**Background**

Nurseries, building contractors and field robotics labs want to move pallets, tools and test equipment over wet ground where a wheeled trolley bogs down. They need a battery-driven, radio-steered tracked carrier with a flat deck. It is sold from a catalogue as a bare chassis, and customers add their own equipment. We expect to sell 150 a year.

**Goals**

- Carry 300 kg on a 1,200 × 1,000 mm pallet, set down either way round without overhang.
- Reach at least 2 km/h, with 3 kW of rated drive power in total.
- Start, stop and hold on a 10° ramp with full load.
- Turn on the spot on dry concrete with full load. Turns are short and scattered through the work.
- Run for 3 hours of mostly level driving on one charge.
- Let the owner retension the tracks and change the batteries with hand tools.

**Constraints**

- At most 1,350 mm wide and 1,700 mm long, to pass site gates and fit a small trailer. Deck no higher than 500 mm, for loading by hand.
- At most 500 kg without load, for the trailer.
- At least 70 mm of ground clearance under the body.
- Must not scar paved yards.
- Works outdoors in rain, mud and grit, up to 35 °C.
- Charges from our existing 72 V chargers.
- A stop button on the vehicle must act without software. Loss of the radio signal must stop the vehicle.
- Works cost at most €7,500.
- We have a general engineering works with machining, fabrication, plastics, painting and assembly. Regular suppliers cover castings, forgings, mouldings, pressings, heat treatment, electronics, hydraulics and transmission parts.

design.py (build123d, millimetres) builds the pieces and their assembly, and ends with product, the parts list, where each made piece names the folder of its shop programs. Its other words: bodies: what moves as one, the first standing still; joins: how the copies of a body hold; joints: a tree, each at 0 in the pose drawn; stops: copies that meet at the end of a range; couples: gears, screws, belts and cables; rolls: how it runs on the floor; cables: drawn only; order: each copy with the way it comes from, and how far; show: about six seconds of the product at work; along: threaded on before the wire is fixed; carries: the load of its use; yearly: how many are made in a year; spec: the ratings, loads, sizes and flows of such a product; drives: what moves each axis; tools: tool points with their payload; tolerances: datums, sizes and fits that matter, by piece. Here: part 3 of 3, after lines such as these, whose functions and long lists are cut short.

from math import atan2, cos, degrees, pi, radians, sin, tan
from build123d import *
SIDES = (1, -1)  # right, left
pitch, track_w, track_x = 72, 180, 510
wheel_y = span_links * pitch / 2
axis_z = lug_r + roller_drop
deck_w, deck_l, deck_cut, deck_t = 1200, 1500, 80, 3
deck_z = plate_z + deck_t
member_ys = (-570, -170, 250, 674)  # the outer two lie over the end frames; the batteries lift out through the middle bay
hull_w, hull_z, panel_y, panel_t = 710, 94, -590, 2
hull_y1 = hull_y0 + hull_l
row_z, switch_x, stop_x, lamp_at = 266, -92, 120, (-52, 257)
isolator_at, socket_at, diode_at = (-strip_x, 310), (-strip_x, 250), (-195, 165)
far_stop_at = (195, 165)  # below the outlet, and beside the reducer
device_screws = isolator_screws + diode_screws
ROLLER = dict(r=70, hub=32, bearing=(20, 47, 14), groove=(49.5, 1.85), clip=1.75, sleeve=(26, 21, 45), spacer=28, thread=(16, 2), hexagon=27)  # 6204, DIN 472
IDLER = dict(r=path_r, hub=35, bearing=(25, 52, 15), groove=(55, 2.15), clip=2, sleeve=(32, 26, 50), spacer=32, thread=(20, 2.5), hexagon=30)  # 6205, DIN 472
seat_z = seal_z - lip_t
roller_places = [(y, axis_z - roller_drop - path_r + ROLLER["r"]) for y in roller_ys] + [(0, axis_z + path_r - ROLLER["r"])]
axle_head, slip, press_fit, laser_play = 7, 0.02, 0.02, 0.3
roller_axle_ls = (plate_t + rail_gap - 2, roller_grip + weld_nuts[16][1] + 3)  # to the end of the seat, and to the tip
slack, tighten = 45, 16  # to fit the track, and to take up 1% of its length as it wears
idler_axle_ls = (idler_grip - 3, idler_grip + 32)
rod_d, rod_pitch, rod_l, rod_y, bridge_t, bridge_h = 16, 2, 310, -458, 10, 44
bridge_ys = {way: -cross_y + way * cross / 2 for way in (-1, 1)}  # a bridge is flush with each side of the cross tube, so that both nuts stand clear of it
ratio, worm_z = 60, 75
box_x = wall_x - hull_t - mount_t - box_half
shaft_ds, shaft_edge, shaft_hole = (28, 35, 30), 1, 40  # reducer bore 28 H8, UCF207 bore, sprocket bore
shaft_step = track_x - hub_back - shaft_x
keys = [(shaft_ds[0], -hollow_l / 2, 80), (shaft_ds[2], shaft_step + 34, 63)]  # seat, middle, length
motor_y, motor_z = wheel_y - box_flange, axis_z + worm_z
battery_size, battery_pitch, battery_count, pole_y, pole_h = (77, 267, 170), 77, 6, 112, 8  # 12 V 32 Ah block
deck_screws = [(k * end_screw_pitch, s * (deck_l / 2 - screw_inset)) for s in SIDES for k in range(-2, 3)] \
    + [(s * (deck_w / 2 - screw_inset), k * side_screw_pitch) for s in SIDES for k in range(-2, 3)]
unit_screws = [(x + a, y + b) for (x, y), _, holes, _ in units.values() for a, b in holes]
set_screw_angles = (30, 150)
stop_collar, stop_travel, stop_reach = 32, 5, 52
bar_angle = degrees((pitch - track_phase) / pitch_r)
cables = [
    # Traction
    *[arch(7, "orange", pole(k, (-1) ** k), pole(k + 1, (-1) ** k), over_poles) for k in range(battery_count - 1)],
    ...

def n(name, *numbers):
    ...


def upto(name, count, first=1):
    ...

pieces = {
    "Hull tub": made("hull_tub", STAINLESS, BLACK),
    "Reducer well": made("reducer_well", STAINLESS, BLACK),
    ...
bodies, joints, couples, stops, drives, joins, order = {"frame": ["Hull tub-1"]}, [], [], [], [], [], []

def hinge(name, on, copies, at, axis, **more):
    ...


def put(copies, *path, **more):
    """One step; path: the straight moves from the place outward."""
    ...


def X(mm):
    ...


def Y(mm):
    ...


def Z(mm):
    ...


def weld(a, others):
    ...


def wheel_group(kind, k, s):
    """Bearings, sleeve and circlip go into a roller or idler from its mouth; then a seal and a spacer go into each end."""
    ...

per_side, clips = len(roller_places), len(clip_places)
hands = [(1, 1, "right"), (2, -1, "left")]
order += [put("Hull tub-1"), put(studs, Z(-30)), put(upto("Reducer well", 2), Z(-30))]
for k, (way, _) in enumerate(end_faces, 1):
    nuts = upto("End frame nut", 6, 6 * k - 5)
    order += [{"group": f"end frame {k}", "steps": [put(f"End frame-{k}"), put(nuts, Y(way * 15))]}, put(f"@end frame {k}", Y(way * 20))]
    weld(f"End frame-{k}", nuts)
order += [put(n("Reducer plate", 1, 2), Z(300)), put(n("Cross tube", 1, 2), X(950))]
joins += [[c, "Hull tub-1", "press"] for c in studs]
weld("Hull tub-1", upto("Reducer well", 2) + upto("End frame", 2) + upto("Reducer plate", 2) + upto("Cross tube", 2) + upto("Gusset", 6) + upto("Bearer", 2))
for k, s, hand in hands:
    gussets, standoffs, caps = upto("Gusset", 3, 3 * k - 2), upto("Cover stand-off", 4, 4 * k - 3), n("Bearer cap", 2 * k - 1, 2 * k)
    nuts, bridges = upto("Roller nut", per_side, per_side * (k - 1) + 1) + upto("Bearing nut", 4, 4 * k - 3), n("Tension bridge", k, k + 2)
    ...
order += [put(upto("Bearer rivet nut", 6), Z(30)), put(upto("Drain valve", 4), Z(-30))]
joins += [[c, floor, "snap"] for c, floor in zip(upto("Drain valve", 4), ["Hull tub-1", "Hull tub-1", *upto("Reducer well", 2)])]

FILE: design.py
for k, s, hand in hands:
    x, track = s * track_x, f"Track-{k}"
    fork, sprocket, idler, rotor, adjust, lock = (f"{hand} {name}" for name in ("tensioner", "sprocket", "idler", "motor", "tension nut", "lock nut"))
    two = (2 * k - 1, 2 * k)

    # Tensioner and idler; the nut on the idler's axle is tightened to 100 N m
    bodies[fork] = n("Fork arm", *two) + n("Idler bearing inner ring", *two) + n("Idler spacer", *two) + n("Idler bush", *two) \
        + [f"{name}-{k}" for name in ("Fork yoke", "Tension rod", "Yoke nut", "Idler sleeve", "Idler axle", "Idler washer", "Idler nut")]
    # The track is drawn at one length, so the idler reaches its tight end only on a worn one
    # The nuts' ranges are the turns that the slide needs, and nothing stops them there
    backed_off = {adjust: 360 * slack / rod_pitch, lock: 360 * tighten / rod_pitch}
    joints.append({"name": fork, "type": "slide", "on": "frame", "moves": fork, "at": [x, -wheel_y, axis_z], "axis": [0, 1, 0], "range": [-tighten, slack],
                   "after": backed_off, "holds_by": [f"Tension nut-{k}", f"Tension bridge-{k}"]})
    stops += [{"joint": fork, "at": end, "between": [f"Idler bush-{two[1]}", f"Outer rail-{k}"]} for end in (-tighten, slack)]
    for name, copy, way, bridge in ((adjust, f"Tension nut-{k}", -1, k), (lock, f"Tension lock nut-{k}", 1, k + 2)):
        bodies[name] = [copy]
        joints.append({"name": name, "type": "screw", "on": fork, "moves": name, "at": [x, bridge_ys[way], axis_z], "axis": [0, way, 0], "pitch": rod_pitch, "range": [0, backed_off[name]]})
        stops.append({"joint": name, "at": 0, "between": [copy, f"Tension bridge-{bridge}"]})
    hinge(idler, fork, [f"Idler-{k}", f"Idler circlip-{k}", *n("Idler bearing outer ring", *two), *n("Idler seal", *two)], (x, -wheel_y, axis_z), (1, 0, 0))
    couples.append({"follows": idler, "drive": sprocket, "between": [f"Idler-{k}", f"Sprocket-{k}"], "belt": track})
    weld(f"Fork yoke-{k}", n("Fork arm", *two))
    order += [{"group": f"fork {k}", "steps": [
        put(f"Fork yoke-{k}"), put(f"Fork arm-{two[0]}", X(-s * 20)), put(f"Fork arm-{two[1]}", X(s * 20)),
        put(f"Tension rod-{k}", Y(60)), put(f"Yoke nut-{k}", Y(-170)), put(f"Tension nut-{k}", Y(110))]},
        put(f"@fork {k}", Y(-500)), put(f"Tension lock nut-{k}", Y(50), Z(250)),
        wheel_group("Idler", k, s), put(f"@idler {k}", Y(-320)),
        put(f"Idler bush-{two[0]}", X(-s * 15), Y(-200)), put(f"Idler bush-{two[1]}", X(s * 40)), put(f"Idler axle-{k}", X(s * 200)),
        put(f"Idler washer-{k}", X(-s * 36), Y(-200)), put(f"Idler nut-{k}", X(-s * 33), Y(-200))]

    # Road rollers and carrier roller; each axle is screwed into its weld nut from outside, with thread lock, and tightened to 85 N m
    numbers = range(per_side * (k - 1) + 1, per_side * k + 1)
    for i, (y, z) in zip(numbers, roller_places):
        name = f"{hand} roller {i - numbers[0] + 1}" if z < axis_z else f"{hand} carrier roller"
        hinge(name, "frame", [f"Roller-{i}", f"Roller circlip-{i}", *n("Roller bearing outer ring", 2 * i - 1, 2 * i), *n("Roller seal", 2 * i - 1, 2 * i)], (x, y, z), (1, 0, 0))
        couples.append({"follows": name, "drive": sprocket, "between": [f"Roller-{i}", f"Sprocket-{k}"], "belt": track})
        order += [wheel_group("Roller", i, s), put(f"@roller {i}", Z(-150 if z < axis_z else 250)), put(f"Roller axle-{i}", X(s * 190))]

    # Drive
    hinge(sprocket, "frame", n("End washer", *two) + n("Shaft end bolt, thread lock", *two) + n("Bearing set screw, thread lock", *two)
          + [f"{name}-{k}" for name in ("Sprocket", "Drive shaft", "Reducer key", "Sprocket key", "Reducer worm wheel", "Flange bearing inner ring", "Shaft seal")],
          (x, wheel_y, axis_z), (1, 0, 0))
    hinge(rotor, "frame", [f"Motor rotor-{k}", f"Reducer worm-{k}"], (s * box_x, motor_y, motor_z), (0, 1, 0))
    couples.append({"follows": rotor, "drive": sprocket, "ratio": ratio, "between": [f"Reducer worm-{k}", f"Reducer worm wheel-{k}"], "unit": True})
    drives.append({"joint": sprocket, "by": [f"Motor case-{k}", f"Motor rotor-{k}"], "rated": 185, "peak": 280, "speed": 300, "brake": True})
    joins += [[f"Shaft seal-{k}", f"Drive shaft-{k}", "press"]] + [[f"{name} key-{k}", f"Drive shaft-{k}", "press"] for name in ("Reducer", "Sprocket")]
    key_way = (0, sin(radians(bar_angle)), cos(radians(bar_angle)))
    order += [{"group": f"gearmotor {k}", "steps": [
        put([f"Reducer {name}-{k}" for name in ("housing", "worm wheel", "worm")]), put([f"Motor case-{k}", f"Motor rotor-{k}"], Y(-60)),
        put(upto("Motor screw, thread lock", 4, 4 * k - 3), Y(-260)), put(f"Reducer thermistor-{k}", X(-s * 30))]},
        put(f"@gearmotor {k}", X(-s * 15), Z(310)), put(upto("Reducer screw, thread lock", 8, 8 * k - 7), X(s * 260)),
        {"group": f"shaft {k}", "steps": [put(f"Drive shaft-{k}"), put(f"Shaft seal-{k}", X(s * 210)), put(f"Reducer key-{k}", [30 * v for v in key_way])]},
        put(f"@shaft {k}", X(s * 380)), put(f"End washer-{two[0]}", X(-s * 40), Z(260)), put(f"Shaft end bolt, thread lock-{two[0]}", X(-s * 50), Z(260)),
        put([f"Flange bearing housing-{k}", f"Flange bearing inner ring-{k}"], X(s * 160)),
        put(upto("Bearing washer", 4, 4 * k - 3), X(s * 180)), put(upto("Bearing bolt, thread lock", 4, 4 * k - 3), X(s * 180)),
        *[put(f"Bearing set screw, thread lock-{i}", (0, 200 * sin(radians(a)), -200 * s * cos(radians(a)))) for i, a in zip(two, set_screw_angles)],
        put(f"Sprocket key-{k}", [250 * v for v in key_way]), put(f"Sprocket-{k}", X(s * 120)), put(f"End washer-{two[1]}", X(s * 60)), put(f"Shaft end bolt, thread lock-{two[1]}", X(s * 70)),
        put(track, in_place="wound")]  # the endless track is levered over the wheels with the idler run back

# Electrics plate, batteries and panels
shelf_units = [f"{name}-1" for name in ("Motor controller", "Fuse block", "Contactor", "Negative busbar", "Converter", "Precharge relay", "Precharge resistor")]
joins += [[c, "Electrics plate-1", "press"] for c in upto("Clinch nut", len(unit_screws)) + upto("Board stand-off", 4)]
joins += [[c, "Motor controller-1", "press"] for c in upto("Controller plug", 3)]  # pushed on, and locked by their jack screws
joins += [[c, "Hull tub-1", "glue"] for c in upto("Cable clip", 2 * clips)]
joins += [["Battery pad-1", "Battery tray-1", "glue"], ["Strap pad-1", "Battery strap-1", "glue"], ["Radio receiver-1", "Drive end panel-1", "glue"], ["Battery meter-1", "Control panel-1", "snap"], ["Carton-1", "Deck plate-1", "rests"]]
joins += [[c, "Battery tray-1", "glue"] for c in upto("Side pad", 6)] + [[c, "Battery strap-1", "glue"] for c in n("Side pad", 7, 8)]
joins += [[c, f"Battery-{k}", "press"] for k in range(1, battery_count + 1) for c in n("Pole boot", 2 * k - 1, 2 * k)]
joins += [["Panel gasket-1", "Control panel-1", "glue"], ["Panel gasket-2", "Drive end panel-1", "glue"]] + [[c, "Drive end panel-1", "snap"] for c in ["Filter fan-1", *upto("Outlet filter", 2)]]
weld("Battery strap-1", ["Strap tube-1"])
for k, button, place, way in ((1, "stop button", [stop_x, panel_y, row_z], 1), (2, "drive end stop button", [far_stop_at[0], hull_y1 + panel_t, far_stop_at[1]], -1)):
    bodies[button] = [f"Stop button head-{k}"]
    joints.append({"name": button, "type": "slide", "on": "frame", "moves": button, "at": place, "axis": [0, way, 0], "range": [0, stop_travel],
                   "holds_by": [f"Stop button head-{k}", f"Stop button body-{k}"]})
    stops.append({"joint": button, "at": stop_travel, "between": [f"Stop button head-{k}", f"Stop button body-{k}"]})
hinge("power switch", "frame", ["Power switch knob-1"], (switch_x, panel_y, row_z), (0, 1, 0), range=[0, 90], holds_by=["Power switch knob-1", "Power switch body-1"])
hinge("isolator", "frame", ["Isolator knob-1"], (isolator_at[0], hull_y1 + panel_t, isolator_at[1]), (0, 1, 0), range=[0, 90], holds_by=["Isolator knob-1", "Isolator-1"])
order += [
    put(upto("Cable clip", clips), X(-30), Z(170)), put(upto("Cable clip", clips, clips + 1), X(30), Z(170)),
    {"group": "electrics", "steps": [
        put("Electrics plate-1"), put(upto("Clinch nut", len(unit_screws)), Z(-40)), put(upto("Board stand-off", 4), Z(-40)), put(shelf_units, Z(90)),
        put(upto("Unit screw, thread lock", len(unit_screws)), Z(100)), put("Interface board-1", Z(90)), put(upto("Board screw, thread lock", 4), Z(90)), put(upto("Controller plug", 3), Y(15), Z(60))]},
    put("@electrics", Z(310)), put(upto("Plate washer", 4), Z(310)), put(upto("Plate nut", 4), Z(310)),
    put("Battery tray-1", Z(310)), put("Battery pad-1", Z(310)), put(upto("Side pad", 3), Y(-10), Z(310)), put(upto("Side pad", 3, 4), Y(10), Z(310)),
    *[put(c, Z(310)) for c in upto("Battery", battery_count)],
    {"group": "strap", "steps": [put("Battery strap-1"), put("Strap tube-1", Z(30)), put("Strap pad-1", Z(-190)), put("Side pad-7", X(-20), Z(-190)), put("Side pad-8", X(20), Z(-190))]},
    put("@strap", Z(310)), put(upto("Tray washer", 4), Z(310)), put(upto("Tray nut", 4), Z(310)), put(upto("Pole boot", 2 * battery_count), Z(130)),
    {"group": "control panel", "steps": [
        put("Control panel-1"), put("Panel gasket-1", Y(20)), put(["Stop button body-1", "Stop button head-1"], Y(-60)), put(["Power switch body-1", "Power switch knob-1"], Y(-110)),
        put(["Status lamp-1", "Battery meter-1"], Y(-90)), put(n("Panel nut", 1, 2) + ["Thin nut-1"], Y(60))]},
    put("@control panel", Y(-220)), put(upto("Panel screw, thread lock", 6), Y(-190)),
    {"group": "drive end panel", "steps": [
        put("Drive end panel-1"), put("Panel gasket-2", Y(-20)), put(["Filter fan-1", *upto("Outlet filter", 2)], Y(100)), put(["Isolator-1", "Isolator knob-1"], Y(80)),
        put(["Charging socket-1", "Control fuse holder-1", "Charge fuse holder-1", "Antenna-1", "Stop button body-2", "Stop button head-2"], Y(60)), put(upto("Device screw", len(device_screws)), Y(60)),
        put([*upto("Panel nut", 4, 3), "Thin nut-2", "Radio receiver-1", "Charge diode-1"], Y(-100)), put(upto("Device nut", len(device_screws)), Y(-100))]},
    put("@drive end panel", Y(160)), put(upto("Panel screw, thread lock", 6, 7), Y(90))]

# Covers and deck
for k, s, hand in hands:
    order += [put(f"Side cover-{k}", X(s * 30)), put(upto("Cover screw, thread lock", 4, 4 * k - 3), X(s * 40))]
    weld(f"Deck end tube-{k}", n("Deck corner tube", 2 * k - 1, 2 * k) + upto("Deck stringer", 2))
    weld(f"Deck side tube-{k}", n("Deck corner tube", k, k + 2))
    weld(f"Deck stringer-{k}", upto("Deck cross member", len(member_ys)))
joins += [[c, rim, "stake"] for rim, first in (("Deck end tube-2", 1), ("Deck end tube-1", 6), ("Deck side tube-1", 11), ("Deck side tube-2", 16)) for c in upto("Deck rivet nut", 5, first)]
joins += [[c, stringer, "glue"] for c in ("Hull gasket-1", "Deck gasket-1") for stringer in upto("Deck stringer", 2)]
order += [
    {"group": "deck frame", "steps": [
        put("Deck stringer-1"), put(upto("Deck cross member", len(member_ys)), X(-20)), put("Deck stringer-2", X(-20)), put("Deck end tube-1", Y(-20)), put("Deck end tube-2", Y(20)),
        put(upto("Deck corner tube", 4), Z(60)), put("Deck side tube-1", X(60)), put("Deck side tube-2", X(-60)), put(upto("Deck rivet nut", len(deck_screws)), Z(30)),
        put("Hull gasket-1", Z(-20)), put("Deck gasket-1", Z(20))]},
    put("@deck frame", Z(60)), put(upto("Frame washer", 6), Z(70)), put(upto("Frame screw, thread lock", 6), Z(70)), put("Deck plate-1", Z(30)), put(upto("Deck screw, thread lock", len(deck_screws)), Z(30)), put("Carton-1", Z(30))]

product = {
    "name": "Electric tracked robot chassis",
    "yearly": 150,
    "pieces": pieces, "bodies": bodies, "joins": joins, "joints": joints, "stops": stops, "couples": couples, "drives": drives, "cables": cables, "order": order,
    "rolls": {"along": [0, 1, 0], "wheels": [["right sprocket", "Sprocket-1"], ["left sprocket", "Sprocket-2"]]},
    "tolerances": {
        **{name: {"general": "ISO 2768-mK", "features": [{"at": [(size["bearing"][1] - press_fit) / 2, 0, s * (seat_z - 7)], "size": "JS7", "ra": 1.6} for s in SIDES]}
           for name, size in (("Roller", ROLLER), ("Idler", IDLER))},
        **{name: {"general": "ISO 2768-mK", "features": [{"at": [(size["bearing"][0] - slip) / 2, 0, -lengths[0] / 2], "size": "js6", "ra": 0.8}]}
           for name, size, lengths in (("Roller axle", ROLLER, roller_axle_ls), ("Idler axle", IDLER, idler_axle_ls))},
        "Drive shaft": {"general": "ISO 2768-mK", "features": [{"at": [-(d - slip) / 2, 0, z], "size": "js6", "ra": 0.8} for d, z in zip(shaft_ds, (keys[0][1], shaft_step / 2, keys[1][1]))]}},
    "tools": [{"on": "Deck plate-1", "at": [0, 0, deck_z], "payload_kg": 300}],
    "carries": [{"on": ["Deck plate-1"], "newtons": 3000}],
    "show": [{"move": {"power switch": 90}, "seconds": 0.5}, {"move": {"roll": 1200}, "seconds": 2.5}, {"move": {"roll": 0}, "seconds": 2.5},
             {"move": {"stop button": stop_travel}, "seconds": 0.5}],
    # As drawn it weighs 434 kg; watts is the rated output of both motors.
    "spec": {"size": [deck_w, deck_l, None], "grams": 380000, "volts": 72, "watts": 3000, "run_hours": 3, "use": "vehicle, outdoor", "rpm": 3000},
}
